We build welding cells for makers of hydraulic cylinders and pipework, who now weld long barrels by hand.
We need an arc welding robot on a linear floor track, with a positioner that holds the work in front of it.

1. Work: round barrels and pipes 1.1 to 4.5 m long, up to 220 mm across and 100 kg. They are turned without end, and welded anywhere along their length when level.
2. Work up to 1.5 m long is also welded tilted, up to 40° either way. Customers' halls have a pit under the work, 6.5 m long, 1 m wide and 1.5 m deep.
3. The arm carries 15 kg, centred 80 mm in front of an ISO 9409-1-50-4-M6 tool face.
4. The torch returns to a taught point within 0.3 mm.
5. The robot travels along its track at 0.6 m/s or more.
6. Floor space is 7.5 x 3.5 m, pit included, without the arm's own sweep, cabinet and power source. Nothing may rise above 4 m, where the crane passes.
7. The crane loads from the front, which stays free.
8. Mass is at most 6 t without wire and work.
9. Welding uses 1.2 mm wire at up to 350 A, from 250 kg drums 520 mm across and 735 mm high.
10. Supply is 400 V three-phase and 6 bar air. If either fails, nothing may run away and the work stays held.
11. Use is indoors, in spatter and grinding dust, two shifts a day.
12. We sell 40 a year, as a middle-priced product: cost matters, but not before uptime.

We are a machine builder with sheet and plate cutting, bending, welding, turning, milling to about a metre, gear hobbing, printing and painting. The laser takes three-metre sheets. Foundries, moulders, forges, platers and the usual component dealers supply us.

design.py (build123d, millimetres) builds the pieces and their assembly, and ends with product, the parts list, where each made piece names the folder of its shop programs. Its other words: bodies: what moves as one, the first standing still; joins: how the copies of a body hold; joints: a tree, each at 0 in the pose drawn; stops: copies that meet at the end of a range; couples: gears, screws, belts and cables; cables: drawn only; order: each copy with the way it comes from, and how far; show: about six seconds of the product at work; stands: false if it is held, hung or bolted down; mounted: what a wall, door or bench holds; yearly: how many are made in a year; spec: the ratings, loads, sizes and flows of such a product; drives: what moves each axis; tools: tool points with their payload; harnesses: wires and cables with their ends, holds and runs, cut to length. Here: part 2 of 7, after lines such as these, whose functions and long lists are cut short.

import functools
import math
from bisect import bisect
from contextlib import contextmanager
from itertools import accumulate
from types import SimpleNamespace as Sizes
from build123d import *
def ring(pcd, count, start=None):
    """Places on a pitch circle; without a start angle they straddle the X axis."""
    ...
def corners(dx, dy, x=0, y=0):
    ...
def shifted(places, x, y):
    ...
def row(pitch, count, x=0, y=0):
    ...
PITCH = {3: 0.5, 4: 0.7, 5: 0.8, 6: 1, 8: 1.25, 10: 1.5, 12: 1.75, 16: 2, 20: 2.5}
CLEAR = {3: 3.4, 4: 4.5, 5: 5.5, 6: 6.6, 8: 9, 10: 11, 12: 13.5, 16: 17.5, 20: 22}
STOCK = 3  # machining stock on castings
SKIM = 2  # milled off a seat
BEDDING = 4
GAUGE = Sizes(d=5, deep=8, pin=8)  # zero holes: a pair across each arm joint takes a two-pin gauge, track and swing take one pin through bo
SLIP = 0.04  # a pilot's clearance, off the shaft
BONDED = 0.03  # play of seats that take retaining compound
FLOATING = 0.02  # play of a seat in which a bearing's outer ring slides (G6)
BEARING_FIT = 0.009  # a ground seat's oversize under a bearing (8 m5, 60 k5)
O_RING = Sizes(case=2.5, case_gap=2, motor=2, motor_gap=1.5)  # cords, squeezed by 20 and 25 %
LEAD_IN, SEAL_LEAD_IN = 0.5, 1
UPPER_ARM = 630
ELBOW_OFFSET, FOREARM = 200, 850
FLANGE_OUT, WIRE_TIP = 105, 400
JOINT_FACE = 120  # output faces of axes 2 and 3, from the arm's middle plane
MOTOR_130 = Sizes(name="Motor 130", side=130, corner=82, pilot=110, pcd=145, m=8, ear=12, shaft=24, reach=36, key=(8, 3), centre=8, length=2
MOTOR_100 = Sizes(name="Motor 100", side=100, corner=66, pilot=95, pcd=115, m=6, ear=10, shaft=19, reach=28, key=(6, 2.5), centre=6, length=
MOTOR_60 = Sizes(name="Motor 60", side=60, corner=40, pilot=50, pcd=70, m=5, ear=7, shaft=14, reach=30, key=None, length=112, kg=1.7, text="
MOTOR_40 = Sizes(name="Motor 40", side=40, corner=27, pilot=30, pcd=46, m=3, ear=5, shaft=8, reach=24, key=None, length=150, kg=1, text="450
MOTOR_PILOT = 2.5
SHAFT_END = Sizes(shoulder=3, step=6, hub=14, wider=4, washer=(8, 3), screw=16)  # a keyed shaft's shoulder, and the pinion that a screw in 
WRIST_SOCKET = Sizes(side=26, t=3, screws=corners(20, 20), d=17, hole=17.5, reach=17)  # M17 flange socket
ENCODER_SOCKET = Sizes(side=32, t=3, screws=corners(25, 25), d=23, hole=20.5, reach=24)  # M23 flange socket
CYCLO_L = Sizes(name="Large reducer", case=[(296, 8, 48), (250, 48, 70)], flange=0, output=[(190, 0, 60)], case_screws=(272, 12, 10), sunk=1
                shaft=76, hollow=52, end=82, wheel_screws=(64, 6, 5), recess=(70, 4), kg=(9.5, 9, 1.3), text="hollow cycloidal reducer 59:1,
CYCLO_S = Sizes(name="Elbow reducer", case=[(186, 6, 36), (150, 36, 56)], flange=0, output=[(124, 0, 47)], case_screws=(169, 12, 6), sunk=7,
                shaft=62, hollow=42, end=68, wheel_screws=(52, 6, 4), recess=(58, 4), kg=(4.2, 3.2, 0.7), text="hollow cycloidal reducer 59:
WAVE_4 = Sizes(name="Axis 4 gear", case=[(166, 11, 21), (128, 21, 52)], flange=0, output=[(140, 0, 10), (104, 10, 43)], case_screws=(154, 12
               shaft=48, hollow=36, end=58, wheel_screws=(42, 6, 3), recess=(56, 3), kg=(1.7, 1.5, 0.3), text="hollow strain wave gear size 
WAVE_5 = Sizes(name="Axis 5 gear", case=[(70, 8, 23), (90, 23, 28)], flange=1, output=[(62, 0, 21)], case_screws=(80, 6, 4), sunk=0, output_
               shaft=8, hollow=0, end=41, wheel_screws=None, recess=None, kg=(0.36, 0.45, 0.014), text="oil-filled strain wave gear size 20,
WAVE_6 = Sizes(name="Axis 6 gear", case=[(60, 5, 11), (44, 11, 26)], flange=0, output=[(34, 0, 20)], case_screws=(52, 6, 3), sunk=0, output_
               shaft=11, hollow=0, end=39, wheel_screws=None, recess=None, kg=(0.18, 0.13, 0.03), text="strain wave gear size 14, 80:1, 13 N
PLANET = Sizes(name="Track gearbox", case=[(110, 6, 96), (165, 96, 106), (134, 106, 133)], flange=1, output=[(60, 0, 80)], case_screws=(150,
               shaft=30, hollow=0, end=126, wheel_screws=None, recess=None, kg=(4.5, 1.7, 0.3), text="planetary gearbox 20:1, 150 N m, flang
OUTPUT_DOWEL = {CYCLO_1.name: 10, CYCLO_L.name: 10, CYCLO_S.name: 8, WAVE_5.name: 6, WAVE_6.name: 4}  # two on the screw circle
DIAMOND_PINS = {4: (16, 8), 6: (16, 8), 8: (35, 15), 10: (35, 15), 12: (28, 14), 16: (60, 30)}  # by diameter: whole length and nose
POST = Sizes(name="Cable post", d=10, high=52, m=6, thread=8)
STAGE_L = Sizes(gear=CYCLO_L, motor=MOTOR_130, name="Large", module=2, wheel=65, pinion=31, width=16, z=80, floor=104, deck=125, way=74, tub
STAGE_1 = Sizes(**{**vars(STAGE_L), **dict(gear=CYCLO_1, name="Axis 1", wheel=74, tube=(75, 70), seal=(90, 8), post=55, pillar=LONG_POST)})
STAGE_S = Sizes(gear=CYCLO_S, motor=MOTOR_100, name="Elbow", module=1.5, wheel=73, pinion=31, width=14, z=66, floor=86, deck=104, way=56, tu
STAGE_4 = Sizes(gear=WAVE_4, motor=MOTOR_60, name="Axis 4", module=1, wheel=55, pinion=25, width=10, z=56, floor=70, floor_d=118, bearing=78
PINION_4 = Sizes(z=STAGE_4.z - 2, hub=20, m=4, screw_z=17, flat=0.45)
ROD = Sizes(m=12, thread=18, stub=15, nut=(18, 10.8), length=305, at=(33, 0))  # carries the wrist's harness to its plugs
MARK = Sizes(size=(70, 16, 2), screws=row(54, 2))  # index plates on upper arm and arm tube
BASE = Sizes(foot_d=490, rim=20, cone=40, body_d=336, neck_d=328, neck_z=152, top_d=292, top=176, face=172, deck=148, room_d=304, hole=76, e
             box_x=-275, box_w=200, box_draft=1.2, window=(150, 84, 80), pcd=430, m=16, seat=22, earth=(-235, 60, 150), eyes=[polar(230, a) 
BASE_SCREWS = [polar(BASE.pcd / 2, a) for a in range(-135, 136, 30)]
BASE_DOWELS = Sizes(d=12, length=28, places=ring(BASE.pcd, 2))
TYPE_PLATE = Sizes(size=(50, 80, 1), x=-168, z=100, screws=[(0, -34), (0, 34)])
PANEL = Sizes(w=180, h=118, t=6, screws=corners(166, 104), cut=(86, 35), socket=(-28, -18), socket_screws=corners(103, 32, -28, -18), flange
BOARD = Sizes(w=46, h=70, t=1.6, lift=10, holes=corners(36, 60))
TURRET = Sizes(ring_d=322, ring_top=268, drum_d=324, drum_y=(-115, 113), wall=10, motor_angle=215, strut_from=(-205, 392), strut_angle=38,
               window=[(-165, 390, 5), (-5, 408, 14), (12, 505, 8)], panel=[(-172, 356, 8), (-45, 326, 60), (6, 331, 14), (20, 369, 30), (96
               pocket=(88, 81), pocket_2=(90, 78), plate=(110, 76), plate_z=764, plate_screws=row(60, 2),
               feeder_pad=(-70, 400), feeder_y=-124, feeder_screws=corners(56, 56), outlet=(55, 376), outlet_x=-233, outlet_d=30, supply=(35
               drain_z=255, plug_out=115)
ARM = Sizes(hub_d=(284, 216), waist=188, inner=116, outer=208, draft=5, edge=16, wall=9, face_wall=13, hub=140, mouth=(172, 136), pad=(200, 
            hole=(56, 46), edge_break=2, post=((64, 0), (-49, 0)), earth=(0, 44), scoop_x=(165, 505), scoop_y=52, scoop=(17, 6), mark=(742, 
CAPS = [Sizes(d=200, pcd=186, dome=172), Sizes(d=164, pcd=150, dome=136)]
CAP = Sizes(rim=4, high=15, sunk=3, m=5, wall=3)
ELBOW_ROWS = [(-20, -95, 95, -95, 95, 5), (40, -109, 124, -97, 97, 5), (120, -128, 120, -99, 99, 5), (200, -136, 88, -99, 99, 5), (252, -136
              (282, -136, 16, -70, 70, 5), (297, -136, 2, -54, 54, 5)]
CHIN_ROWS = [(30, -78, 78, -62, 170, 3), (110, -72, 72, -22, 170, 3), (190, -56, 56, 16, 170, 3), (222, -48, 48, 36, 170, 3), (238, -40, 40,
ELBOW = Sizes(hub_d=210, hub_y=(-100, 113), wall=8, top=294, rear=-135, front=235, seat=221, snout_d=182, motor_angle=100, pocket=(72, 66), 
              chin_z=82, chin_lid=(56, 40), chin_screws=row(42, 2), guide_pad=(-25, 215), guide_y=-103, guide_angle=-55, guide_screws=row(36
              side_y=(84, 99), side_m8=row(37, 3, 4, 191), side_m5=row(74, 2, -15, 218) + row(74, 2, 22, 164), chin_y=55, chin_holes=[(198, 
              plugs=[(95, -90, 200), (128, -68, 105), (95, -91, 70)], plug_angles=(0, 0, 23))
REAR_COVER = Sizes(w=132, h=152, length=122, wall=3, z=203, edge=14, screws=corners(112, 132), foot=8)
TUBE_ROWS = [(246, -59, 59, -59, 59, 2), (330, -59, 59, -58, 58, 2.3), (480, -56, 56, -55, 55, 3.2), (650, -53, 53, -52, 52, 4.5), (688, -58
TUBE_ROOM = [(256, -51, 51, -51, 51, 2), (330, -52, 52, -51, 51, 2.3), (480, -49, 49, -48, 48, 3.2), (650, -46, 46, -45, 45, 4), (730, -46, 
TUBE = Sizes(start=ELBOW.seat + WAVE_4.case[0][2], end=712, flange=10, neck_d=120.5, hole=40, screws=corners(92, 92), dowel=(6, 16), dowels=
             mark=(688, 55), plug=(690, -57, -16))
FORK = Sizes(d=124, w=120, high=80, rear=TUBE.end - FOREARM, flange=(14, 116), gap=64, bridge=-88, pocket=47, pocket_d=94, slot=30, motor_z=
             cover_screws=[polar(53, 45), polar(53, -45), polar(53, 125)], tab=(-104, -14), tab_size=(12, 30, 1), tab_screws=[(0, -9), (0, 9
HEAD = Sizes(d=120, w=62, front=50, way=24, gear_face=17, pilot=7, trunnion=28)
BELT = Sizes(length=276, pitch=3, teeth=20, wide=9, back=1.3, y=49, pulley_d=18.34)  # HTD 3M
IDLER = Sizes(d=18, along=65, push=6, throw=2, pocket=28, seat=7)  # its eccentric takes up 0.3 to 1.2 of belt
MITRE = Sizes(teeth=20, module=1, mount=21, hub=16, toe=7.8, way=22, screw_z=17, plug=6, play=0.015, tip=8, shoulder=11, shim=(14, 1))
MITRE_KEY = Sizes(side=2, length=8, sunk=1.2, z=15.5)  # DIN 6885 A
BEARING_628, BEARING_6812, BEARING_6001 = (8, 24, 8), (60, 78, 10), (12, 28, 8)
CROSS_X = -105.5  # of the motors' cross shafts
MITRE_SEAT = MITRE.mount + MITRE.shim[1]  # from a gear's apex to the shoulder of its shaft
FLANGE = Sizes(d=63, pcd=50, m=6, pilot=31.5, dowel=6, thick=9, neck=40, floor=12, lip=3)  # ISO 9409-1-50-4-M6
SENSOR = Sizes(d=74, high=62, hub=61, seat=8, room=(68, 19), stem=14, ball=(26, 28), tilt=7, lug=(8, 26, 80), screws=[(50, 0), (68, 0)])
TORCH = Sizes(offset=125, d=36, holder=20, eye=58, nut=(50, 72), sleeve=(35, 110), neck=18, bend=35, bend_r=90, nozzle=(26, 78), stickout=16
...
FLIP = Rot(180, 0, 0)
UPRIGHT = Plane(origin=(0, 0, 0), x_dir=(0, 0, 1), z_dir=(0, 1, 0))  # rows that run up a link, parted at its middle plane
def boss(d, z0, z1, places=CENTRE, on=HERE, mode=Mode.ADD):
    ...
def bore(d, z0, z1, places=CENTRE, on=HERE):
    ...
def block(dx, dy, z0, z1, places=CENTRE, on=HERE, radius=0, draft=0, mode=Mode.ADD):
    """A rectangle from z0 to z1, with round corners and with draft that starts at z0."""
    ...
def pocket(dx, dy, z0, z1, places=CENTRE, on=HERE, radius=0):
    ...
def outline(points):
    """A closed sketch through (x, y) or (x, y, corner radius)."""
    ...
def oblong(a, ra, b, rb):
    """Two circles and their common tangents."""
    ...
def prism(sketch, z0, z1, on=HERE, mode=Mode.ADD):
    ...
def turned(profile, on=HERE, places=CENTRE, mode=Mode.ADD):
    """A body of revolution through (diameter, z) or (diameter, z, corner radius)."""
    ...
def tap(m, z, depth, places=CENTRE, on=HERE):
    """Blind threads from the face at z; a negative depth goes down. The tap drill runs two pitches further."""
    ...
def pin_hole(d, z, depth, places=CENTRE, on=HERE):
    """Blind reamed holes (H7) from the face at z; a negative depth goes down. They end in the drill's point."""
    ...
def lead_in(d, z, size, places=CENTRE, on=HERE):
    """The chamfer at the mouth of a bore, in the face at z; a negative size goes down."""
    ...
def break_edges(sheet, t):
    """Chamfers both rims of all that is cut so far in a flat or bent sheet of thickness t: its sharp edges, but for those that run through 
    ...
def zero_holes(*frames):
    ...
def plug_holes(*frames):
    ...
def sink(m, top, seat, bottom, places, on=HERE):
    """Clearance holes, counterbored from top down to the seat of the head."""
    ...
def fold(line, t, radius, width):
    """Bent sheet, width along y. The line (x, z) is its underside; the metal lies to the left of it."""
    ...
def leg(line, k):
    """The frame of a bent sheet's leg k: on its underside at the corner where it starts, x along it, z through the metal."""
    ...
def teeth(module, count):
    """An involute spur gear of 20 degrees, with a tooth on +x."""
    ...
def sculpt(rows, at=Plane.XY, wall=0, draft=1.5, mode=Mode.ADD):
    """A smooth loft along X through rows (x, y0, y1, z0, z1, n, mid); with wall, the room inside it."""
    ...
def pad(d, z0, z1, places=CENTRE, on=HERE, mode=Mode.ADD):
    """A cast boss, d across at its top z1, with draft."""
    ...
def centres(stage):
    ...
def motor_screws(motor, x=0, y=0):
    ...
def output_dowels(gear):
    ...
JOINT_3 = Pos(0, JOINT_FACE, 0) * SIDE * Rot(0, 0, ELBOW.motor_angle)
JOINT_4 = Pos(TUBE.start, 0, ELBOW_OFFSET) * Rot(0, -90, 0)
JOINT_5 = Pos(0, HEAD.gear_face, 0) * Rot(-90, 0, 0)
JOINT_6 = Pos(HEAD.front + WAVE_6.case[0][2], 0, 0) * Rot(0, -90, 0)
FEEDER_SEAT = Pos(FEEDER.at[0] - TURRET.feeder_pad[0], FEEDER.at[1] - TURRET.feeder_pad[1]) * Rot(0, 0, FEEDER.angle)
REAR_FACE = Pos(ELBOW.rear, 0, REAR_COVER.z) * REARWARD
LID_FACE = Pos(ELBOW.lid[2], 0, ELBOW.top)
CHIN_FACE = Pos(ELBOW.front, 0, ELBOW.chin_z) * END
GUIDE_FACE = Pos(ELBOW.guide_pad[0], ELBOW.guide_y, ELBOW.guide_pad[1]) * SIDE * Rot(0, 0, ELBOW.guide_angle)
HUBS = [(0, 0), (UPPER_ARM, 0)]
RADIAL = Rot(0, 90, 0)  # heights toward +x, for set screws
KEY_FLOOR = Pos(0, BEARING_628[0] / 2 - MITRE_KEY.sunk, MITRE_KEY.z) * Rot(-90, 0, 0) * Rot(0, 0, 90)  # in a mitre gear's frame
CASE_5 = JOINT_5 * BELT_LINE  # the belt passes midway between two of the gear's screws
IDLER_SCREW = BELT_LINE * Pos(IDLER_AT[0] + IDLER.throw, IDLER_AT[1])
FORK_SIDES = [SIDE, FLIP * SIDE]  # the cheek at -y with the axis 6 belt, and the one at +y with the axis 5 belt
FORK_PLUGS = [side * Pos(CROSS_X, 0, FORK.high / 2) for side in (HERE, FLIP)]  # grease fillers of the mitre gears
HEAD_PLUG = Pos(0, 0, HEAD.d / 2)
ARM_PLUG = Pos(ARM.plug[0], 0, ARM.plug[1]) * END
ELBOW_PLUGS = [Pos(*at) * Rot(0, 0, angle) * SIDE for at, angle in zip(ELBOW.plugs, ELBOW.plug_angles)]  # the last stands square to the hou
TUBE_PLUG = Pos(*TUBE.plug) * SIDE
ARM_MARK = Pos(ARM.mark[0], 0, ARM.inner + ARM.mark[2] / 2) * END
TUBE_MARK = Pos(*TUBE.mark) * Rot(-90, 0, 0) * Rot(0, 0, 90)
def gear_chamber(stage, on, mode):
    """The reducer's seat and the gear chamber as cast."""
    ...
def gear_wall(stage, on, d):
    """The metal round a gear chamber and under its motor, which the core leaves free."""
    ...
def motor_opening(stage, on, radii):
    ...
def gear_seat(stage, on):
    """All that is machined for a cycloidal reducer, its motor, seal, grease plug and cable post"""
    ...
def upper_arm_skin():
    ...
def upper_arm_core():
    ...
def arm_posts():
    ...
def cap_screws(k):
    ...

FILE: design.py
def make_upper_arm():
    with BuildPart() as arm:
        add(upper_arm_skin())
        add(upper_arm_core(), mode=Mode.SUBTRACT)
        pocket(3 * UPPER_ARM, 400, ARM.inner - 10, ARM.inner)
        pocket(20, 200, ARM.inner, ARM.outer, [(ARM.mark[0] + 10, 0)])
        for k, gear in enumerate((CYCLO_L, CYCLO_S)):
            on, pilot, (pcd, count, m) = Pos(*HUBS[k]), gear.output[0][0], gear.output_screws
            turned([(0, ARM.inner), (pilot + 2, ARM.inner), (pilot, ARM.inner + 1), (pilot, JOINT_FACE), (0, JOINT_FACE)], on, mode=Mode.SUBTRACT)
            bore(ARM.spot[k], ARM.hub, ARM.hub + 10, on=on)
            turned([(0, JOINT_FACE), (ARM.hole[k], JOINT_FACE), (ARM.hole[k], ARM.hub - ARM.edge_break), (ARM.hole[k] + 2 * ARM.edge_break, ARM.hub), (0, ARM.hub)], on, mode=Mode.SUBTRACT)
            bore(OUTPUT_DOWEL[gear.name], JOINT_FACE, ARM.hub, output_dowels(gear), on)
            bore(CLEAR[m], JOINT_FACE, ARM.hub, ring(pcd, count), on)
            bore(CAPS[k].d + 1, ARM.outer - CAP.sunk, ARM.outer + 5, on=on)
            bore(CAP.m, ARM.outer - ARM.face_wall - 3, ARM.outer, cap_screws(k), on)
        tap(POST.m, ARM.hub, -10, [*arm_posts(), ARM.earth])
        zero_holes(Pos(0, ARM.hub_d[0] / 2 - 1, ARM.inner + 6) * Rot(-90, 0, 0), ARM_MARK)
        tap(4, 0, -8, MARK.screws, ARM_MARK)
        plug_holes(ARM_PLUG)
    return arm.part


CHIN_PLANE = Plane(origin=(0, 0, 0), x_dir=(1, 0, 0), z_dir=(0, -1, 0))
CHIN = [(x, z0, z1, y0, y1, n) for x, y0, y1, z0, z1, n in CHIN_ROWS]
SNOUT = Pos(0, 0, ELBOW_OFFSET) * Rot(0, 90, 0)


@functools.cache
def elbow_skin():
    e, (far, near) = ELBOW, ELBOW.hub_y
    with BuildPart() as skin:
        sculpt(ELBOW_ROWS, UPRIGHT)
        turned([(0, -near - STOCK), (e.hub_d - 6, -near - STOCK), (e.hub_d, 0), (e.hub_d - 6, -far, 16), (0, -far)], SIDE * Rot(0, 0, e.motor_angle))
        turned([(0, -40), (e.snout_d + 2, -40), (e.snout_d - 2, e.front + STOCK), (0, e.front + STOCK)], SNOUT)
        sculpt(CHIN, CHIN_PLANE)
        for reach in (REAR_COVER.w / 2 + 3, -REAR_COVER.w / 2 - 3):
            block(60, REAR_COVER.h + 8, 0, reach, [(e.rear + 26, REAR_COVER.z)], SIDE, radius=5, draft=1.5)
        pad(60, 80, STOCK - e.guide_y, [e.guide_pad], SIDE)
        gear_chamber(STAGE_S, JOINT_3, Mode.SUBTRACT)
    return skin.part


@functools.cache
def elbow_core():
    e, far, gear_x = ELBOW, -ELBOW.hub_y[0], TUBE.start - STAGE_4.deck
    with BuildPart() as core:
        sculpt(ELBOW_ROWS[:-1], UPRIGHT, e.wall)
        turned([(0, -20), (e.hub_d - 20, -20), (e.hub_d - 24, far - 9, 9), (0, far - 9)], SIDE * Rot(0, 0, e.motor_angle))
        turned([(0, -30), (e.snout_d - 20, -30), (e.snout_d - 20, gear_x + 20), (0, gear_x + 20)], SNOUT)
        sculpt(CHIN[:3], CHIN_PLANE, e.wall)
        pocket(300, 300, gear_x, e.front, [(0, ELBOW_OFFSET + 56)], END)
        pocket(300, 300, 20, -e.rear_wall, [(0, 60)], REAR_FACE)
        block(e.lid[0] - 40, e.lid[1] - 34, -30, 20, on=LID_FACE, radius=10)
        prism(motor_opening(STAGE_S, JOINT_3, e.pocket), 0, far + 25, SIDE)
        gear_wall(STAGE_S, JOINT_3, e.hub_d - 12)
    return core.part


def snout_chamber(mode):
    """The seat of the axis 4 gear as cast."""
    d = WAVE_4.case[1][0] - 2 * STOCK
    turned([(0, -20), (WAVE_4.case[0][0] - 4, -20), (WAVE_4.case[0][0] - 4, WAVE_4.case[0][2] - STOCK), (d, WAVE_4.case[0][2] - STOCK), (d, STAGE_4.floor - STOCK), (0, STAGE_4.floor - STOCK)], JOINT_4, mode=mode)


def make_elbow_housing():
    e, s, beside = ELBOW, STAGE_4, [(centres(STAGE_4), 0)]
    (flange_d, _, seat), (spigot_d, _, length) = WAVE_4.case
    rear, ledge = TUBE.start - e.rear, length + O_RING.case_gap
    with BuildPart() as housing:
        add(elbow_skin())
        add(elbow_core(), mode=Mode.SUBTRACT)
        snout_chamber(Mode.SUBTRACT)
        bore(e.hub_d + 10, -10, JOINT_FACE - e.hub_y[1], on=JOINT_3)
        gear_seat(STAGE_S, JOINT_3)
        for face in (CHIN_FACE, REAR_FACE, LID_FACE):
            pocket(600, 600, 0, 20, on=face)
        bore(flange_d + 2, 0, seat, on=JOINT_4)
        turned([(0, seat), (spigot_d + 2, seat), (spigot_d, seat + 1), (spigot_d, ledge), (0, ledge)], JOINT_4, mode=Mode.SUBTRACT)
        bore(s.floor_d, ledge, s.floor, on=JOINT_4)
        tap(5, seat, 12, ring(*WAVE_4.case_screws[:2]), JOINT_4)
        bore(s.seal[0], s.floor, s.floor + s.seal[1], on=JOINT_4)
        lead_in(s.seal[0], s.floor, SEAL_LEAD_IN, on=JOINT_4)
        bore(s.tube[0] + 3, s.floor, s.deck + 1, on=JOINT_4)
        bore(BEARING_6001[1] + BONDED, s.floor, s.bearing + BEARING_6001[2], beside, JOINT_4)
        lead_in(BEARING_6001[1] + BONDED, s.floor, LEAD_IN, beside, JOINT_4)
        bore(23, s.floor, s.deck + 1, beside, JOINT_4)
        bore(MOTOR_60.pilot, rear - 18, rear, beside, JOINT_4)
        lead_in(MOTOR_60.pilot, rear, -LEAD_IN, beside, JOINT_4)
        tap(MOTOR_60.m, rear, -11, motor_screws(MOTOR_60, centres(s)), JOINT_4)
        bore(e.way[2], e.rear, e.rear + 18, [e.way[:2]], END)
        tap(4, 0, -10, REAR_COVER.screws, REAR_FACE)
        bore(WRIST_SOCKET.hole, 0, -18, e.sockets, REAR_FACE)
        bore(POST.m, 0, -18, [e.post], REAR_FACE)
        tap(3, 0, -7, [p for at in e.sockets for p in shifted(WRIST_SOCKET.screws, *at)], REAR_FACE)
        zero_holes(Pos(e.seat - 20, 0, ELBOW_OFFSET + e.snout_d / 2 - 1))
        tap(4, 0, -8, e.lid_screws, LID_FACE)
        bore(24, 0, -48, on=CHIN_FACE)
        tap(4, 0, -8, e.chin_screws, CHIN_FACE)
        bore(70, 0, 10, on=GUIDE_FACE)
        bore(6, 0, -18, e.guide_screws, GUIDE_FACE)
        plug_holes(*ELBOW_PLUGS)
        for m, places in ((8, e.side_m8), (5, e.side_m5)):  # for the user's equipment; on the far side the hose guide's pad takes the room of the rear ones
            bore(m, *[-y for y in e.side_y], places, SIDE)
            bore(m, *e.side_y, [(x, z) for x, z in places if x > 20], SIDE)
        for way in (-1, 1):
            tap(5, way * (e.chin_y + 1), -way * 12, e.chin_holes, SIDE)
    return housing.part


@functools.cache
def arm_tube_skin():
    d, x = WAVE_4.output[0][0], TUBE.start
    with BuildPart() as skin:
        sculpt(TUBE_ROWS)
        turned([(0, x - STOCK), (d, x - STOCK), (d, x + TUBE.flange + 2), (100, x + TUBE.flange + 8), (0, x + TUBE.flange + 8)], END)
    return skin.part


@functools.cache
def arm_tube_core():
    with BuildPart() as core:
        sculpt(TUBE_ROOM)
        boss(TUBE.hole, TUBE.start - 20, TUBE.start + 30, on=END)
    return core.part


def make_arm_tube():
    x, back = TUBE.start, TUBE.start + TUBE.flange
    with BuildPart() as tube:
        add(arm_tube_skin())
        add(arm_tube_core(), mode=Mode.SUBTRACT)
        bore(200, x - 10, x, on=END)
        bore(200, TUBE.end, TUBE.end + 10, on=END)
        turned([(TUBE.neck_d, back), (160, back), (160, back + 8), (TUBE.neck_d, back + 8)], END, mode=Mode.SUBTRACT)
        bore(WAVE_4.recess[0], x, x + WAVE_4.recess[1], on=END)
        bore(CLEAR[5], x, back, ring(*WAVE_4.output_screws[:2]), END)
        tap(6, TUBE.end, -13, TUBE.screws, END)
        pin_hole(TUBE.dowel[0], TUBE.end, -TUBE.dowel[1] / 2 - 1, TUBE.dowels, END)
        pocket(140, MARK.size[1] + 4, 0, 10, on=TUBE_MARK)
        tap(4, 0, -7, MARK.screws, TUBE_MARK)
        plug_holes(TUBE_PLUG)
        zero_holes(Pos(x + TUBE.flange / 2, 0, WAVE_4.output[0][0] / 2))
    return tube.part


# ============================================================================ the arm's covers


def cap(k):
    c, top = CAPS[k], CAP.high
    with BuildPart() as lid:
        turned([(0, top), (c.dome - 40, top, 20), (c.dome, CAP.rim), (c.d - 1, CAP.rim), (c.d, CAP.rim - LEAD_IN), (c.d, 0), (0, 0)])
        bore(c.dome - 44, 0, top - CAP.wall)
        bore(CLEAR[CAP.m], 0, top, cap_screws(k))
    return lid.part


def make_shoulder_cap():
    return cap(0)


def make_elbow_cap():
    return cap(1)


def flat_plate(size, m, screws, radius=5):
    with BuildPart() as plate:
        block(size[0], size[1], 0, size[2], radius=radius)
        bore(CLEAR[m], 0, size[2], screws)
    return plate.part


def make_top_lid():
    return flat_plate((*ELBOW.lid[:2], 2), 4, ELBOW.lid_screws, 16)


def make_chin_lid():
    with BuildPart() as lid:
        add(flat_plate((*ELBOW.chin_lid, 2), 4, ELBOW.chin_screws, 12))
        bore(15, 0, 2)
    return lid.part


def make_mark_plate():
    with BuildPart() as plate:
        add(flat_plate(MARK.size, 4, MARK.screws, 3))
        bore(CLEAR[GAUGE.d], 0, MARK.size[2])
    return plate.part


def make_type_plate():
    return flat_plate(TYPE_PLATE.size, 3, TYPE_PLATE.screws, 3)


def make_zero_plate():
    """Datum for the level that sets the zero of axis 2."""
    return flat_plate((*TURRET.plate, 2), 4, TURRET.plate_screws)


def make_connector_plate():
    with BuildPart() as plate:
        add(flat_plate((PANEL.w, PANEL.h, PANEL.t), 5, PANEL.screws))
        pocket(*PANEL.cut, 0, PANEL.t, [PANEL.socket], radius=2)
        bore(4, 0, PANEL.t, PANEL.socket_screws)
        bore(3, 0, PANEL.t, PANEL.studs)
        bore(ENCODER_SOCKET.hole, 0, PANEL.t, [PANEL.encoders])
        bore(3, 0, PANEL.t, shifted(ENCODER_SOCKET.screws, *PANEL.encoders))
        bore(EARTH.screw[0], 0, PANEL.t, [PANEL.earth])
    return plate.part


def make_brake_board():
    with BuildPart() as board:
        block(BOARD.w, BOARD.h, 0, BOARD.t)
        bore(3.2, 0, BOARD.t, BOARD.holes)
    return board.part


def make_rear_cover():
    c = REAR_COVER
    with BuildPart() as cover:
        block(c.w, c.h, 0, c.length, radius=c.edge)
        fillet(cover.edges().group_by(Axis.Z)[-1], 8)
        pocket(c.w - 2 * c.wall, c.h - 2 * c.wall, 0, c.length - c.wall - 2, radius=c.edge - c.wall)
        block(19, 19, 0, c.length - 8, corners(c.w - 26, c.h - 26), radius=8)
        pocket(32, 32, c.foot, c.length, corners(c.w, c.h), radius=6)  # flutes down to the screws
        bore(CLEAR[4], 0, c.foot, c.screws)
    return cover.part


# ============================================================================ gears and tubes of axes 1 to 4
# These gears run at up to 12 m/s, and no machine here grinds flanks. So they are finish-hobbed last, from bar tempered to 300 HB, and no quench distorts them;
# their flanks bear 690 MPa at the drives' peak torque, of the 770 that this steel bears without end


def wheel(stage):
    gear = stage.gear
    with BuildPart() as part:
        prism(teeth(stage.module, stage.wheel), 0, stage.width)
        seat = gear.end - stage.z
        turned([(0, 0), (gear.shaft + 1, 0), (gear.shaft, LEAD_IN), (gear.shaft, seat), (gear.hollow, seat), (gear.hollow, stage.width), (0, stage.width)], mode=Mode.SUBTRACT)
        bore(CLEAR[gear.wheel_screws[2]], 0, stage.width, ring(*gear.wheel_screws[:2]))
    return part.part


def hub_bore(d, length):
    turned([(0, 0), (d + 1, 0), (d + BONDED, LEAD_IN), (d + BONDED, length - LEAD_IN), (d + 1, length), (0, length)], mode=Mode.SUBTRACT)


def keyway_depth(motor):
    return motor.shaft / 2 + motor.key[1] + 0.3  # DIN 6885


def pinion_seat(stage):
    """Its bore, from the floor of the washer's recess, 1 proud of the shaft's end, to the shaft's shoulder."""
    flange = stage.deck - stage.z + 1
    return flange - stage.motor.reach - 1, flange - SHAFT_END.shoulder


def pinion(stage):
    motor, (floor, length) = stage.motor, pinion_seat(stage)
    hub, wide = motor.shaft + SHAFT_END.hub, stage.width + SHAFT_END.wider
    with BuildPart() as part:
        prism(teeth(stage.module, stage.pinion), 0, wide)
        turned([(0, 0), (hub + 2, 0), (hub + 2, wide), (hub, wide + 1), (hub, length), (0, length)])
        hub_bore(motor.shaft, length)
        bore(motor.shaft + SHAFT_END.washer[0] + 1, 0, floor)
        pocket(keyway_depth(motor), motor.key[0], 0, length, [(keyway_depth(motor) / 2, 0)])
    return part.part


def end_washer(motor):
    rim, t = SHAFT_END.washer
    with BuildPart() as washer:
        boss(motor.shaft + rim, 0, t)
        bore(CLEAR[motor.centre], 0, t)
    return washer.part


def cable_tube(stage):
    """Guards the harness from the fast input shaft and carries the lip seal. Its collar is clamped under the next link."""
    (d, inside), (collar, deep) = stage.tube, stage.gear.recess
    start, end = (-deep, stage.floor + 12) if stage is STAGE_4 else (0, stage.deck + 2)
    with BuildPart() as tube:
        turned([(inside + 2, start), (collar - 1, start), (collar - SLIP, start + LEAD_IN), (collar - SLIP, deep), (d, deep), (d, end - 2), (d - 1.5, end), (inside + 2, end), (inside, end - 1), (inside, start + 1)])
    return tube.part


def make_large_wheel():
    return wheel(STAGE_L)


def make_axis_1_wheel():
    return wheel(STAGE_1)


def make_axis_1_cable_tube():
    return cable_tube(STAGE_1)


def make_large_end_washer():
    return end_washer(MOTOR_130)


def make_elbow_end_washer():
    return end_washer(MOTOR_100)


def make_elbow_wheel():
    return wheel(STAGE_S)


def make_axis_4_wheel():
    return wheel(STAGE_4)


def make_large_pinion():
    return pinion(STAGE_L)


def make_elbow_pinion():
    return pinion(STAGE_S)


def make_large_cable_tube():
    return cable_tube(STAGE_L)


def make_elbow_cable_tube():
    return cable_tube(STAGE_S)


def make_axis_4_cable_tube():
    return cable_tube(STAGE_4)


def make_axis_4_pinion():
    p, length = PINION_4, STAGE_4.bearing - PINION_4.z
    with BuildPart() as part:
        prism(teeth(STAGE_4.module, STAGE_4.pinion), 0, STAGE_4.width + 2)
        turned([(0, 0), (p.hub, 0), (p.hub, length - 2), (p.hub - 4, length), (0, length)])
        hub_bore(BEARING_6001[0], length)
        bore(p.m, 0, p.hub, on=Pos(0, 0, p.screw_z) * RADIAL)
    return part.part


COUPLING = Sizes(d=30, length=44, gap=4)
SHAFT_4 = TUBE.start - ELBOW.rear - MOTOR_60.reach - COUPLING.gap - PINION_4.z
FLAT_4 = Sizes(x=BEARING_6001[0] / 2 - PINION_4.flat, z=(PINION_4.screw_z - 4, PINION_4.screw_z + 4))


def make_axis_4_shaft():
    d = BEARING_6001[0]
    with BuildPart() as shaft:
        turned([(0, 0), (d - 1, 0), (d, LEAD_IN), (d, SHAFT_4 - LEAD_IN), (d - 1, SHAFT_4), (0, SHAFT_4)])
        pocket(d, d, *FLAT_4.z, [(FLAT_4.x + d / 2, 0)])
    return shaft.part


# ============================================================================ wrist


def fork_outline(rear):
    with BuildSketch() as plan:
        Circle(FORK.d / 2)
        Rectangle(-rear, FORK.high, align=(Align.MAX, Align.CENTER))
        fillet([v for v in plan.vertices() if rear < v.X < 0 and abs(abs(v.Y) - FORK.high / 2) < 0.01], 40)
    return plan.sketch

def make_wrist_fork():
    f, half, neck = FORK, FORK.w / 2, FORK.rear + FORK.flange[0]
    cross = [(CROSS_X, f.motor_z)]
    with BuildPart() as fork:
        prism(fork_outline(f.rear), -half, half, SIDE)
        block(f.w, f.flange[1], f.rear, neck, on=END, radius=14)
        pocket(200, f.gap, -f.d, f.d, [(f.bridge + 100, 0)], radius=8.5)
        for side in FORK_SIDES:
            bore(f.pocket_d, f.pocket, half, on=side)
            prism(oblong((0, 0), f.slot / 2, cross[0], f.slot / 2), f.pocket, half, side, Mode.SUBTRACT)
            bore(BEARING_628[1] + BONDED, f.pocket - 2 * BEARING_628[2], f.pocket, cross, side)
            lead_in(BEARING_628[1] + BONDED, f.pocket, -LEAD_IN, cross, side)
            bore(MITRE.way, -12, f.pocket, cross, side)
            tap(3, half, -7, f.cover_screws + shifted(f.tab_screws, *f.tab), side)
            bore(IDLER.pocket, f.pocket, half, on=side * IDLER_SCREW)
            tap(4, f.pocket, -10.5, on=side * IDLER_SCREW)
        for z in (f.motor_z, -f.motor_z):
            bore(MOTOR_40.pilot, f.rear, f.rear + MOTOR_PILOT + O_RING.motor_gap, [(0, z)], END)
            lead_in(MOTOR_40.pilot, f.rear, LEAD_IN, [(0, z)], END)
            bore(MITRE.way + 1, f.rear, CROSS_X, [(0, z)], END)
            tap(MOTOR_40.m, f.rear, 8, motor_screws(MOTOR_40, 0, z), END)
        bore(CLEAR[6], f.rear, neck, TUBE.screws, END)
        tap(ROD.m, f.rear, ROD.thread + 3, [ROD.at], END)
        bore(BEARING_6812[1] + FLOATING, 0, f.pocket, on=SIDE)  # no shoulder: the gear's crossed-roller bearing alone locates the head
        lead_in(BEARING_6812[1] + FLOATING, f.pocket, -LEAD_IN, on=SIDE)
        (spigot_d, _, seat), (flange_d, _, _) = WAVE_5.case
        bore(flange_d + 1, seat, half, on=JOINT_5)
        bore(spigot_d, 0, seat, on=JOINT_5)
        lead_in(spigot_d, seat, -LEAD_IN, on=JOINT_5)
        bore(WAVE_5.case_screws[2], 0, seat, ring(*WAVE_5.case_screws[:2]), CASE_5)
        pin_hole(TUBE.dowel[0], f.rear, TUBE.dowel[1] / 2, TUBE.dowels, END)
        for on in FORK_PLUGS:
            bore(MITRE.plug, f.motor_z - f.high / 2, 0, on=on)
        zero_holes(Pos(0, (f.gap / 2 + half) / 2, -f.d / 2) * FLIP)
    return fork.part


def make_cable_rod():
    with BuildPart() as rod:
        boss(ROD.m, -ROD.thread, ROD.length)
    return rod.part


def make_wrist_cover():
    with BuildPart() as cover:
        prism(fork_outline(FORK.rear + FORK.flange[0] - 1), 0, FORK.cover)
        bore(CLEAR[3], 0, FORK.cover, FORK.cover_screws + shifted(FORK.tab_screws, *FORK.tab))
        for d, on in zip(FORK.caps, (HERE, IDLER_SCREW)):  # over the pulley and over the tension roller's screw
            bore(d, 0, FORK.cover, on=on)
    return cover.part


def make_cover_tab():
    return flat_plate(FORK.tab_size, 3, FORK.tab_screws, 5.5)


def make_wrist_head():
    h, half = HEAD, HEAD.w / 2
    with BuildPart() as head:
        boss(h.d, -half, half, on=SIDE)
        pocket(h.d, h.d, h.front, h.d, on=END)
        bore(WAVE_5.case[0][0] + 2, h.pilot, half, on=JOINT_5)
        bore(WAVE_5.output[0][0], 0, h.pilot, on=JOINT_5)
        lead_in(WAVE_5.output[0][0], h.pilot, -LEAD_IN, on=JOINT_5)
        pin_length, nose = DIAMOND_PINS[OUTPUT_DOWEL[WAVE_5.name]]
        pin_hole(OUTPUT_DOWEL[WAVE_5.name], 0, nose - pin_length, output_dowels(WAVE_5), JOINT_5)
        bore(BEARING_6812[0] + BEARING_FIT + SLIP, h.trunnion, half, on=SIDE)
        lead_in(BEARING_6812[0] + BEARING_FIT + SLIP, half, -LEAD_IN, on=SIDE)
        bore(h.way + 1, -13, half, on=SIDE)
        bore(CLEAR[WAVE_5.output_screws[2]], -half, half, ring(*WAVE_5.output_screws[:2]), SIDE)
        (_, _, seat), (spigot_d, _, length) = WAVE_6.case
        bore(spigot_d, seat, length + 1, on=JOINT_6)
        lead_in(spigot_d, seat, LEAD_IN, on=JOINT_6)
        bore(h.way - 1, 0, h.front, on=END)
        tap(3, seat, 7, ring(*WAVE_6.case_screws[:2]), JOINT_6)
        bore(MITRE.plug, -MITRE.plug - 2, 0, on=HEAD_PLUG)
        bore(MITRE.plug - PITCH[MITRE.plug], -h.d / 2, 0, on=HEAD_PLUG)
        zero_holes(FLIP * HEAD_PLUG)  # serves axes 5 and 6
    return head.part


TRUNNION_SEAT = 40  # where the heads of the long screws bear


def make_trunnion():
    d, inner, outer = BEARING_6812[0], HEAD.trunnion, FORK.pocket
    seat = outer - 2 * BEARING_628[2]
    with BuildPart() as trunnion:
        turned([(MITRE.way, inner), (d - 1, inner), (d + BEARING_FIT, inner + LEAD_IN), (d + BEARING_FIT, outer), (d + 4, outer), (d + 4, outer + 1.5), (BEARING_628[1] + 1, outer + 1.5), (BEARING_628[1] + BONDED, outer + 1),
                (BEARING_628[1] + BONDED, seat), (MITRE.way, seat)])
        sink(WAVE_5.output_screws[2], outer + 2, TRUNNION_SEAT, inner, ring(*WAVE_5.output_screws[:2]))
    return trunnion.part


def mitre_key(apex=HERE, mode=Mode.ADD):
    a, b = row(MITRE_KEY.length - MITRE_KEY.side, 2)
    prism(oblong(a, MITRE_KEY.side / 2, b, MITRE_KEY.side / 2), 0, MITRE_KEY.side, apex * KEY_FLOOR, mode)


def make_cross_shaft():
    d, seat, end = BEARING_628[0], FORK.pocket - 2 * BEARING_628[2], BELT.y + BELT.wide
    with BuildPart() as shaft:
        turned([(0, MITRE.tip), (d - 1, MITRE.tip), (d + BEARING_FIT, MITRE.tip + LEAD_IN), (d + BEARING_FIT, MITRE_SEAT), (MITRE.shoulder, MITRE_SEAT), (MITRE.shoulder, seat),
                (d + BEARING_FIT, seat), (d + BEARING_FIT, end - LEAD_IN), (d - 1, end), (0, end)])
        mitre_key(mode=Mode.SUBTRACT)
    return shaft.part


FLANGE_LENGTH = FLANGE_OUT - HEAD.front - WAVE_6.case[0][2]


def make_tool_flange():
    f, top, pilot = FLANGE, FLANGE_LENGTH, WAVE_6.output[0][0]
    with BuildPart() as flange:
        turned([(10.5, 0), (pilot, 0), (pilot, -f.lip + LEAD_IN), (pilot + 1, -f.lip), (f.neck, -f.lip), (f.neck, top - f.thick, 3), (f.d, top - f.thick), (f.d, top - LEAD_IN), (f.d - 1, top),
                (f.pilot + 1, top), (f.pilot, top - LEAD_IN), (f.pilot, f.floor), (10.5, f.floor)])
        bore(CLEAR[WAVE_6.output_screws[2]], 0, f.floor, ring(*WAVE_6.output_screws[:2]))
        bore(OUTPUT_DOWEL[WAVE_6.name], 0, f.floor, output_dowels(WAVE_6))
        bore(f.m, top - f.thick - 1, top, ring(f.pcd, 4))
        bore(f.dowel, top - f.thick - 1, top, [(f.pcd / 2, 0)])
        zero_holes(Pos(-f.d / 2, 0, top - f.thick / 2) * Rot(0, -90, 0))
    return flange.part


# ============================================================================ what carries the welding gear

CLAMP_SCREW = Pos(TORCH.offset + TORCH.d / 2 + 18, 0, TORCH.holder / 2) * SIDE


def holder_outline():
    eye = (TORCH.offset, 0)
    with BuildSketch() as plan:
        add(oblong((SENSOR.screws[0][0] + 3, 0), 14, eye, TORCH.eye / 2))
        with Locations((TORCH.offset + 24, 0)):
            RectangleRounded(42, 28, 3)
        fillet([v for v in plan.vertices() if abs(math.dist((v.X, v.Y), eye) - TORCH.eye / 2) < 0.01 and abs(abs(v.Y) - 14) < 0.01], 8.5)
    return plan.sketch


def make_torch_holder():
    high = TORCH.holder
    with BuildPart() as holder:
        prism(holder_outline(), 0, high)
        bore(TORCH.d, 0, high, [(TORCH.offset, 0)])
        bore(CLEAR[6], 0, high, SENSOR.screws)
        bore(CLEAR[6], 0, 20, on=CLAMP_SCREW)
        bore(6, -20, 0, on=CLAMP_SCREW)
        pocket(50, 2, 0, high, [(TORCH.offset + 30, 0)])
    return holder.part


def make_feeder_bracket():
    length, wide = FEEDER.size[0] + 10, FEEDER.size[1] + 60
    with BuildPart() as bracket:
        block(length, wide, 0, FEEDER.plate, on=FEEDER_SEAT, radius=15)
        prism(oblong((0, 0), 52, (FEEDER_SEAT.position.X, FEEDER_SEAT.position.Y), 100), 0, FEEDER.plate)
        bore(CLEAR[8], 0, FEEDER.plate, TURRET.feeder_screws)
        bore(6, 0, FEEDER.plate, FEEDER.screws, FEEDER_SEAT)
    return bracket.part


def make_conduit_bracket():
    eye = (0, CONDUIT.overhang)
    with BuildPart() as bracket:
        block(90, CONDUIT.overhang + 52, 0, CONDUIT.plate, [(0, CONDUIT.overhang / 2 + 12)], radius=10)
        bore(CLEAR[6], 0, CONDUIT.plate, CONDUIT.screws)
        bore(CONDUIT.bore + 4, 0, CONDUIT.plate, [eye])
        bore(6, 0, CONDUIT.plate, CONDUIT.screws, Pos(*eye))
    return bracket.part


GUIDE_LINE = [(-GUIDE.foot / 2, 0), (GUIDE.foot / 2 + 14, 0), (GUIDE.foot / 2 + 14, GUIDE.out)]
GUIDE_EYE = leg(GUIDE_LINE, 1) * Pos(GUIDE.centre, 0, 0)


def make_guide_bracket():
    with BuildPart() as bracket:
        fold(GUIDE_LINE, GUIDE.t, GUIDE.t + 1, GUIDE.w)
        bore(CLEAR[6], 0, GUIDE.t, ELBOW.guide_screws)
        bore(CLEAR[6], 0, GUIDE.t, GUIDE.screws, GUIDE_EYE)
    return bracket.part

# ============================================================================ track and carriage

BED_TOP = TRACK.floor + TRACK.beam[1]
STEEL_TOP = BED_TOP + SEAT.size[2]
SEAT_TOP = STEEL_TOP + BEDDING
CARRIAGE_TOP = CARRIAGE.z + CARRIAGE.size[2]
RAIL_YS = (TRACK.y - SEAT.rail_y, TRACK.y + SEAT.rail_y)
RACK_PITCH = math.pi * RACK.module
RACK_START = (DRIVE.x - RACK.ahead * RACK_PITCH, TRACK.y - SEAT.rack_y - RACK.hole_y)
RACK_LENGTH = RACK.teeth * RACK_PITCH
RACK_SCREWS = row(RACK_LENGTH / RACK.screws, RACK.lengths * RACK.screws, RACK.lengths * RACK_LENGTH / 2, RACK.hole_y)
RACK_DOWELS = [p for k in range(RACK.lengths) for p in row(RACK_LENGTH - 2 * RACK.dowel_in, 2, (k + 0.5) * RACK_LENGTH, RACK.hole_y)]
ON_RACK = Pos(*RACK_START, SEAT_TOP)
IN_SEAT = Pos(-TRACK.x, SEAT.y - TRACK.y, -BED_TOP)  # the product's frame, seen from the front rail seat
SEAT_SHOULDER = (SEAT.y - SEAT.rail_y + RAIL_45.w / 2, SEAT.y - SEAT.rack_y - RACK.hole_y)  # the rail bears on one side of it, the rack on the other
PINION_AT = (DRIVE.x, RACK_START[1] + RACK.pitch_line + RACK.module * DRIVE.teeth / 2)
BLOCKS = [(x, y) for y in RAIL_YS for x in (-CARRIAGE.block_x, CARRIAGE.block_x)]
SPRING_BLOCK = Pos(DRIVE.lever[1] + DRIVE.spring[3] - 2 * DRIVE.seat + DRIVE.block[1] / 2, DRIVE.spring_y) * Rot(0, 0, -90)
BUSH_LENGTH = DRIVE.t + SLIP + DRIVE_BUSH.flange[1]
TROUGH_SCREWS = [(TRACK.x + k * SLEEPER.pitch - TROUGH.x, 0) for k in (0, 1)]
CHAIN_Z = TRACK.floor + TROUGH.t + CHAIN.h / 2
ON_CHAIN = Pos(CHAIN.bend_x, TROUGH.y) * Rot(0, 0, 180)
CHAIN_SEAT = CHAIN_Z + 2 * CHAIN.r - CHAIN.h / 2
CHAIN_ARM_LINE = [(CHAIN_ARM.y[0], CARRIAGE_TOP), (CHAIN_ARM.y[1], CARRIAGE_TOP), (CHAIN_ARM.y[1], CHAIN_SEAT - CHAIN_ARM.t), (CHAIN_ARM.y[2], CHAIN_SEAT - CHAIN_ARM.t)]
ON_CHAIN_ARM = Pos(CHAIN_ARM.x, 0) * Rot(0, 0, 90)
IN_SLEEPER = Pos(SLEEPER.pitch - TRACK.x, -TRACK.y - SLEEPER.y)  # the product's frame, seen from the sleeper that anchors the chain
TROUGH_HOLE = (0, TROUGH.y + TROUGH.screw_y - TRACK.y - SLEEPER.y)
CARRIAGE_EARTH = Pos(CARRIAGE.earth_x, CARRIAGE.y + CARRIAGE.size[1] / 2, CARRIAGE.size[2] / 2) * Rot(-90, 0, 0)


def box_section(size, length, on=HERE):
    w, h, wall, radius = size
    block(w, h, 0, length, on=on, radius=radius)
    pocket(w - 2 * wall, h - 2 * wall, 0, length, on=on, radius=radius - wall)


def guard_holes(xs):
    w, h, wall, _ = TRACK.beam
    bore(6, w / 2 - wall, w / 2, [(x, GUARD.screw_z - TRACK.floor - h / 2) for x in xs], SIDE)


def make_track_beam():
    length = TRACK.length - 2 * TRACK.end
    with BuildPart() as beam:
        box_section(TRACK.beam, length, Pos(-length / 2, 0, 0) * END)
        guard_holes([s * (GUARD.x + x) for s in (-1, 1) for x, _ in GUARD.screws[:2]])
    return beam.part


def make_track_end():
    """The beam's end with its fork pocket, short enough for the mill and butt-welded on"""
    (w, _, wall, _), (z, long, high) = TRACK.beam, TRACK.window
    with BuildPart() as beam:
        box_section(TRACK.beam, TRACK.end, Pos(-TRACK.end / 2, 0, 0) * END)
        pocket(long, high, w / 2 - wall, w / 2, [(0, z)], SIDE, 8.5)
        guard_holes([0])
    return beam.part


def make_sleeper():
    w, length, t = SLEEPER.size
    with BuildPart() as sleeper:
        block(w, length, 0, t)
        bore(20, 0, t, SLEEPER.screws)
        bore(CLEAR[20], 0, t, SLEEPER.anchors)
        bore(6, 0, t, [TROUGH_HOLE])
        tap(6, t, -12, anchor_screws(CHAIN), IN_SLEEPER * ON_CHAIN)
    return sleeper.part


def seat_holes(rail, rack, pins, high):
    bore(rail, 0, high, shifted(RAIL_45.screws, 0, SEAT.y - SEAT.rail_y))
    bore(rack, 0, high, RACK_SCREWS, IN_SEAT * Pos(*RACK_START, BED_TOP))
    bore(RACK.dowel[0] + pins, 0, high, RACK_DOWELS, IN_SEAT * Pos(*RACK_START, BED_TOP))
    bore(GAUGE.pin + pins, BED_TOP, BED_TOP + high, [SEAT.zero], IN_SEAT)


def make_rail_seat():
    length, w, t = SEAT.size
    with BuildPart() as seat:
        block(length, w, 0, t)
        seat_holes(RAIL_45.m, 8, 0, t)
    return seat.part


def make_seat_bedding():
    """Both lands and the shoulder between rail and rack, in the rail seat's frame"""
    (_, w, t), (y0, y1) = SEAT.size, SEAT_SHOULDER
    top = t + BEDDING + SEAT.shoulder
    with BuildPart() as bedding:
        block(RAIL_45.length, w, t, t + BEDDING)
        block(RAIL_45.length, y1 - y0, t, top, [(0, (y0 + y1) / 2)])
        seat_holes(CLEAR[RAIL_45.m], CLEAR[8], 1, top)
    return bedding.part


def make_end_stop():
    t, w, h = STOP.size
    with BuildPart() as stop:
        prism(outline([(-w / 2, 0), (w / 2, 0), (w / 2, h, 10), (-w / 2, h, 10)]), 0, t)
        bore(10, 0, t, [(0, STOP.z - STEEL_TOP)])
        tap(6, h, -12, row(30, 2, 0, -t / 2), Rot(-90, 0, 0))  # one of the four carries the parking switch
    return stop.part


def make_parking_bracket():
    """The switch is screwed into it, M12 x 1"""
    dx, dy, t = PARKING.plate
    with BuildPart() as bracket:
        block(dx, dy, 0, t, [(dx / 2, 0)], radius=5)
        bore(CLEAR[6], 0, t, PARKING.screws)
        bore(PARKING.d, 0, t, [(PARKING.at, 0)])
    return bracket.part


GUARD_LINE = [(0, GUARD.z[0]), (0, GUARD.z[1]), (GUARD.top, GUARD.z[1])]
TROUGH_LINE = [(-TROUGH.w / 2, TROUGH.h), (-TROUGH.w / 2, 0), (TROUGH.w / 2, 0), (TROUGH.w / 2, TROUGH.h)]


def make_rail_guard():
    with BuildPart() as guard:
        fold(GUARD_LINE, GUARD.t, GUARD.t, GUARD.length)
        break_edges(guard, GUARD.t)
        bore(CLEAR[6], 0, GUARD.t, [(GUARD.screw_z - GUARD.z[0], y) for y, _ in GUARD.screws], leg(GUARD_LINE, 0))
    return guard.part


def make_chain_trough():
    with BuildPart() as trough:
        fold(TROUGH_LINE, TROUGH.t, TROUGH.t, TROUGH.length)
        break_edges(trough, TROUGH.t)
        bore(CLEAR[6], 0, TROUGH.t, [(TROUGH.screw_y, -x) for x, _ in TROUGH_SCREWS])
    return trough.part


def make_carriage():
    dx, dy, t = CARRIAGE.size
    with BuildPart() as plate:
        block(dx, dy, 0, t, [(0, CARRIAGE.y)], radius=20)
        break_edges(plate, t)
        pocket(dx + 40, RAIL_45.block[1] + 6, 0, CARRIAGE.slot, [(0, y) for y in RAIL_YS])
        sink(RAIL_45.block_m, t, t - CARRIAGE.sunk, 0, [p for at in BLOCKS for p in shifted(RAIL_45.block_screws, *at)])
        bore(20, 0, t, shifted(FOOT.screws, 0, FOOT.y))
        bore(FOOT.dowel[0], 0, t, shifted(FOOT.dowels, 0, FOOT.y))
        bore(GAUGE.pin, 0, t, [SEAT.zero])
        tap(EARTH.screw[0], 0, -EARTH.screw[1], on=CARRIAGE_EARTH)
        bore(12, 0, t, DRIVE.screws)
        bore(8, 0, t, DRIVE.block_screws, SPRING_BLOCK)
        bore(10, 0, t, CHAIN_ARM.screws)
        bore(8, 0, t, CARRIAGE.eyes)  # for lifting eyes
        bore(300, 0, t, [(0, TRACK.y)])
    return plate.part


def make_drive_plate():
    """Its bearing faces are bare and greased. It follows the rack's run-out by a tenth of a degree, and is drawn at rest"""
    (x0, x1, y0, y1), (left, right, tip), t = DRIVE.plate, DRIVE.lever, DRIVE.t
    with BuildPart() as plate:
        prism(outline([(*p, 10) for p in ((x0, y0), (x1, y0), (x1, y1), (right, y1), (right, tip), (left, tip), (left, y1), (x0, y1))]), 0, t)
        bore(PLANET.case[0][0], 0, t, [PINION_AT])
        bore(PLANET.case_screws[2], 0, t, shifted(ring(*PLANET.case_screws[:2]), *PINION_AT))
        bore(DRIVE_BUSH.d, 0, t, DRIVE.screws[:1])
        bore(DRIVE_BUSH.room, 0, t, DRIVE.screws[1:])
        bore(DRIVE.spring[0] + 1, right - DRIVE.seat, right, [(DRIVE.spring_y, t / 2)], END)
    return plate.part


def make_drive_bush():
    """Its screw draws it tight on the carriage. It is faced to the height measured at its hole, so that its flange leaves the drive plate free"""
    d, rim, under = DRIVE_BUSH.d - SLIP, DRIVE_BUSH.flange[0], DRIVE.t + SLIP
    with BuildPart() as bush:
        turned([(CLEAR[12], 0), (d - 2 * LEAD_IN, 0), (d, LEAD_IN), (d, under), (rim, under), (rim, BUSH_LENGTH - LEAD_IN), (rim - 2 * LEAD_IN, BUSH_LENGTH), (CLEAR[12], BUSH_LENGTH)])
    return bush.part


def make_spring_block():
    dx, dy, high = DRIVE.block
    with BuildPart() as part:
        block(dx, dy, 0, high)
        bore(CLEAR[8], 0, high, DRIVE.block_screws)
        bore(DRIVE.spring[0] + 1, dy / 2 - DRIVE.seat, dy / 2, [(0, DRIVE.t / 2)], SIDE)
    return part.part


def make_mesh_spring():
    """Presses on the drive plate's lever, and so keeps the pinion in the rack without backlash. A screw clamp shortens it while its block is screwed down."""
    d, wire, _, fitted = DRIVE.spring
    with BuildPart() as spring:
        boss(d, 0, fitted)
        bore(d - 2 * wire, 0, fitted)
    return spring.part


def make_track_pinion():
    pilot = PLANET.output[0][0]
    with BuildPart() as part:
        prism(teeth(RACK.module, DRIVE.teeth), 0, DRIVE.width)
        turned([(0, 0), (21, 0), (21, DRIVE.width - 3), (pilot, DRIVE.width - 3), (pilot, DRIVE.width - LEAD_IN), (pilot + 1, DRIVE.width), (0, DRIVE.width)], mode=Mode.SUBTRACT)
        bore(CLEAR[8], 0, DRIVE.width, ring(*PLANET.output_screws[:2]))
    return part.part


def ear_screws(chain, x=0, y=0):
    return [(x + chain.upper - 20, y + s * chain.ear) for s in (-1, 1)]


def anchor_screws(chain, x=0, y=0):
    return [(x + chain.lower - 20, y + s * chain.ear) for s in (-1, 1)]


def make_chain_arm():
    t, inside = CHAIN_ARM.t, ON_CHAIN_ARM.inverse()
    with BuildPart() as arm:
        fold(CHAIN_ARM_LINE, t, CHAIN_ARM.bend, CHAIN_ARM.w)
        bore(CLEAR[10], CARRIAGE_TOP, CARRIAGE_TOP + t, CHAIN_ARM.screws, inside)
        bore(6, CHAIN_SEAT - t, CHAIN_SEAT, ear_screws(CHAIN), inside * ON_CHAIN)
    return arm.part


# ============================================================================ column

INSIDE = COLUMN.w - 2 * COLUMN.t
BACK_SPLIT = (COLUMN.heel + (COLUMN.shoulder[0] - COLUMN.heel) * (COLUMN.knee - COLUMN.foot_z) / (COLUMN.shoulder[1] - COLUMN.foot_z), COLUMN.knee)
BACK_LINE = [(COLUMN.heel, COLUMN.foot_z), BACK_SPLIT]
ROOF_LINE = [BACK_SPLIT, COLUMN.shoulder, (COLUMN.crown, COLUMN.top), (COLUMN.hood - 10, COLUMN.top)]
THROAT_LINE = [(COLUMN.nose, COLUMN.throat[1]), COLUMN.throat, (COLUMN.front, COLUMN.knee)]
HOOD_LINE = [(COLUMN.nose, COLUMN.throat[1] - 4), (COLUMN.nose, COLUMN.nose_z), (COLUMN.brow, COLUMN.top), (COLUMN.hood, COLUMN.top)]
RIB_POST = (COLUMN.back_hole[0], COLUMN.rib - 6)
BACK_HOLES = [(z - COLUMN.foot_z + 130, 0) for z in COLUMN.ribs[:2]]  # a hand hole at each hold of the cables
ROOF_HOLES = [leg(ROOF_LINE, 1) * Pos(COLUMN.roof_hole, 0), leg(ROOF_LINE, 2) * Pos(COLUMN.crown - COLUMN.post[1], 0)]
LINER_CLIP = leg(THROAT_LINE, 1) * Pos(440, -140) * FLIP * Rot(0, 0, -90)
PENDANT_SOCKET = Sizes(size=(64, 110, 36), at=(190, 1435), screws=corners(44, 88))
PAD_SCREWS = corners(HEAD_PAD.pitch, HEAD_PAD.pitch)


def make_column_foot():
    with BuildPart() as foot:
        block(*FOOT.size[:2], 0, FOOT.size[2], radius=15)
        break_edges(foot, FOOT.size[2])
        bore(CLEAR[20], 0, FOOT.size[2], FOOT.screws)
        bore(300, 0, FOOT.size[2], [(0, TRACK.y - FOOT.y)])
        bore(FOOT.dowel[0], 0, FOOT.size[2], FOOT.dowels)
        tap(EARTH.screw[0], FOOT.size[2], -EARTH.screw[1], [(FOOT.earth[0], FOOT.earth[1] - FOOT.y)])
    return foot.part


def make_column_side():
    c = COLUMN
    with BuildPart() as side:
        prism(outline([(c.front, c.foot_z), (c.heel, c.foot_z), c.shoulder, (c.front, c.knee)]), 0, c.t)
        break_edges(side, c.t)
        for y, z, d in c.side_holes:
            bore(d, 0, c.t, [(y, z)])
    return side.part


def make_boom_side():
    c = COLUMN
    with BuildPart() as side:
        prism(outline([(c.front, c.knee), c.shoulder, (c.crown, c.top, c.bend + c.t), (c.brow, c.top, 8), (c.nose, c.nose_z, 8), (c.nose, c.throat[1]), (*c.throat, c.bend)]), 0, c.t)
        break_edges(side, c.t)
        for y, z, d in (c.upper_hole, c.cleaner_hole):
            bore(d, 0, c.t, [(y, z)])
        tap(5, -c.top, 12, [(y, c.t / 2) for _, y in HOOD.screws[1:3]], SIDE)
    return side.part


def make_column_front():
    c = COLUMN
    with BuildPart() as front:
        block(INSIDE, c.knee - c.foot_z, 0, c.t, [(0, (c.knee + c.foot_z) / 2)])
        bore(c.eye[1], 0, c.t, [(0, c.eye[0])])
        bore(4, 0, c.t, shifted(SIGN.screws, 0, SIGN.z))
        bore(5, 0, c.t, shifted(PENDANT_SOCKET.screws, *PENDANT_SOCKET.at))
    return front.part


def make_column_back():
    length, (x, up, d) = math.dist(*BACK_LINE), COLUMN.back_hole
    heel = COLUMN.t * (COLUMN.heel - BACK_SPLIT[0]) / (COLUMN.knee - COLUMN.foot_z)  # it leans, and stands on its inner edge
    with BuildPart() as back:
        block(length - heel, INSIDE, 0, COLUMN.t, [((length + heel) / 2, 0)])
        bore(d, 0, COLUMN.t, [(up, -x)])
        bore(COLUMN.eye[1], 0, COLUMN.t, BACK_HOLES)
    return back.part


def make_column_roof():
    with BuildPart() as roof:
        fold(ROOF_LINE, COLUMN.t, COLUMN.bend, INSIDE)
        for hole in ROOF_HOLES:
            bore(COLUMN.eye[1], 0, COLUMN.t, on=hole)
    return roof.part


def make_column_throat():
    _, y, d = COLUMN.head_hole
    with BuildPart() as throat:
        fold(THROAT_LINE, COLUMN.t, COLUMN.bend, INSIDE)
        bore(d, COLUMN.throat[1], COLUMN.throat[1] + COLUMN.t, [(y, 0)])
        bore(HEAD_PAD.hole + 30, COLUMN.throat[1], COLUMN.throat[1] + COLUMN.t)
        bore(POST.m, COLUMN.throat[1], COLUMN.throat[1] + COLUMN.t, [(COLUMN.post[1], -COLUMN.post[0])])
        bore(CLEAR[HEAD_PAD.m], COLUMN.throat[1], COLUMN.throat[1] + COLUMN.t, PAD_SCREWS)
        bore(POST.m, -COLUMN.t, 0, on=LINER_CLIP)
    return throat.part


def make_column_rib():
    """Stiffens the box; the cables are tied to a post at its rear edge"""
    with BuildPart() as rib:
        block(INSIDE, COLUMN.rib, 0, COLUMN.t, [(0, COLUMN.rib / 2)])
        bore(240, 0, COLUMN.t, [(0, COLUMN.rib / 2 - 20)])
        bore(POST.m, 0, COLUMN.t, [RIB_POST])
    return rib.part


def make_head_pad():
    t = HEAD_PAD.size[2]
    with BuildPart() as plate:
        add(flat_plate(HEAD_PAD.size, HEAD_PAD.m, PAD_SCREWS, 20))
        boss(HEAD_PAD.raw, -SKIM, t + SKIM)  # left as rolled, under the screws that hold it on the mill
        bore(CLEAR[6], -SKIM, t + SKIM, HEAD_PAD.fixing)
        bore(HEAD_PAD.hole, -SKIM, t + SKIM)
        bore(BASE.m, 0, t, BASE_SCREWS)
        pin_hole(BASE_DOWELS.d, 0, BASE_DOWELS.length / 2, BASE_DOWELS.places)
    return plate.part


def make_pad_bar():
    """Lies across the boom from side to side, and takes two of the head pad's bolts"""
    w, t = HEAD_PAD.bar
    with BuildPart() as bar:
        block(INSIDE, w, 0, t)
        bore(HEAD_PAD.m, 0, t, row(HEAD_PAD.pitch, 2))
    return bar.part


def sleeve(d, hole, length):
    with BuildPart() as part:
        boss(d, 0, length)
        bore(hole, 0, length)
    return part.part


def make_pad_spacer():
    return sleeve(HEAD_PAD.spacer[0], CLEAR[HEAD_PAD.m], HEAD_PAD.spacer[1])


def make_head_hood():
    with BuildPart() as hood:
        fold(HOOD_LINE, HOOD.t, HOOD.t + 1, COLUMN.w + 8)
        break_edges(hood, HOOD.t)
        bore(CLEAR[5], COLUMN.top, COLUMN.top + HOOD.t, [(y, x) for x, y in HOOD.screws])
    return hood.part


def make_sign_plate():
    return flat_plate(SIGN.size, 4, SIGN.screws)


def make_drum_shelf():
    dx, dy, t = SHELF.size
    with BuildPart() as shelf:
        prism(outline([(0, -dy / 2), (dx, -dy / 2, 10), (dx, dy / 2, 10), (0, dy / 2)]), 0, t)
        break_edges(shelf, t)
    return shelf.part
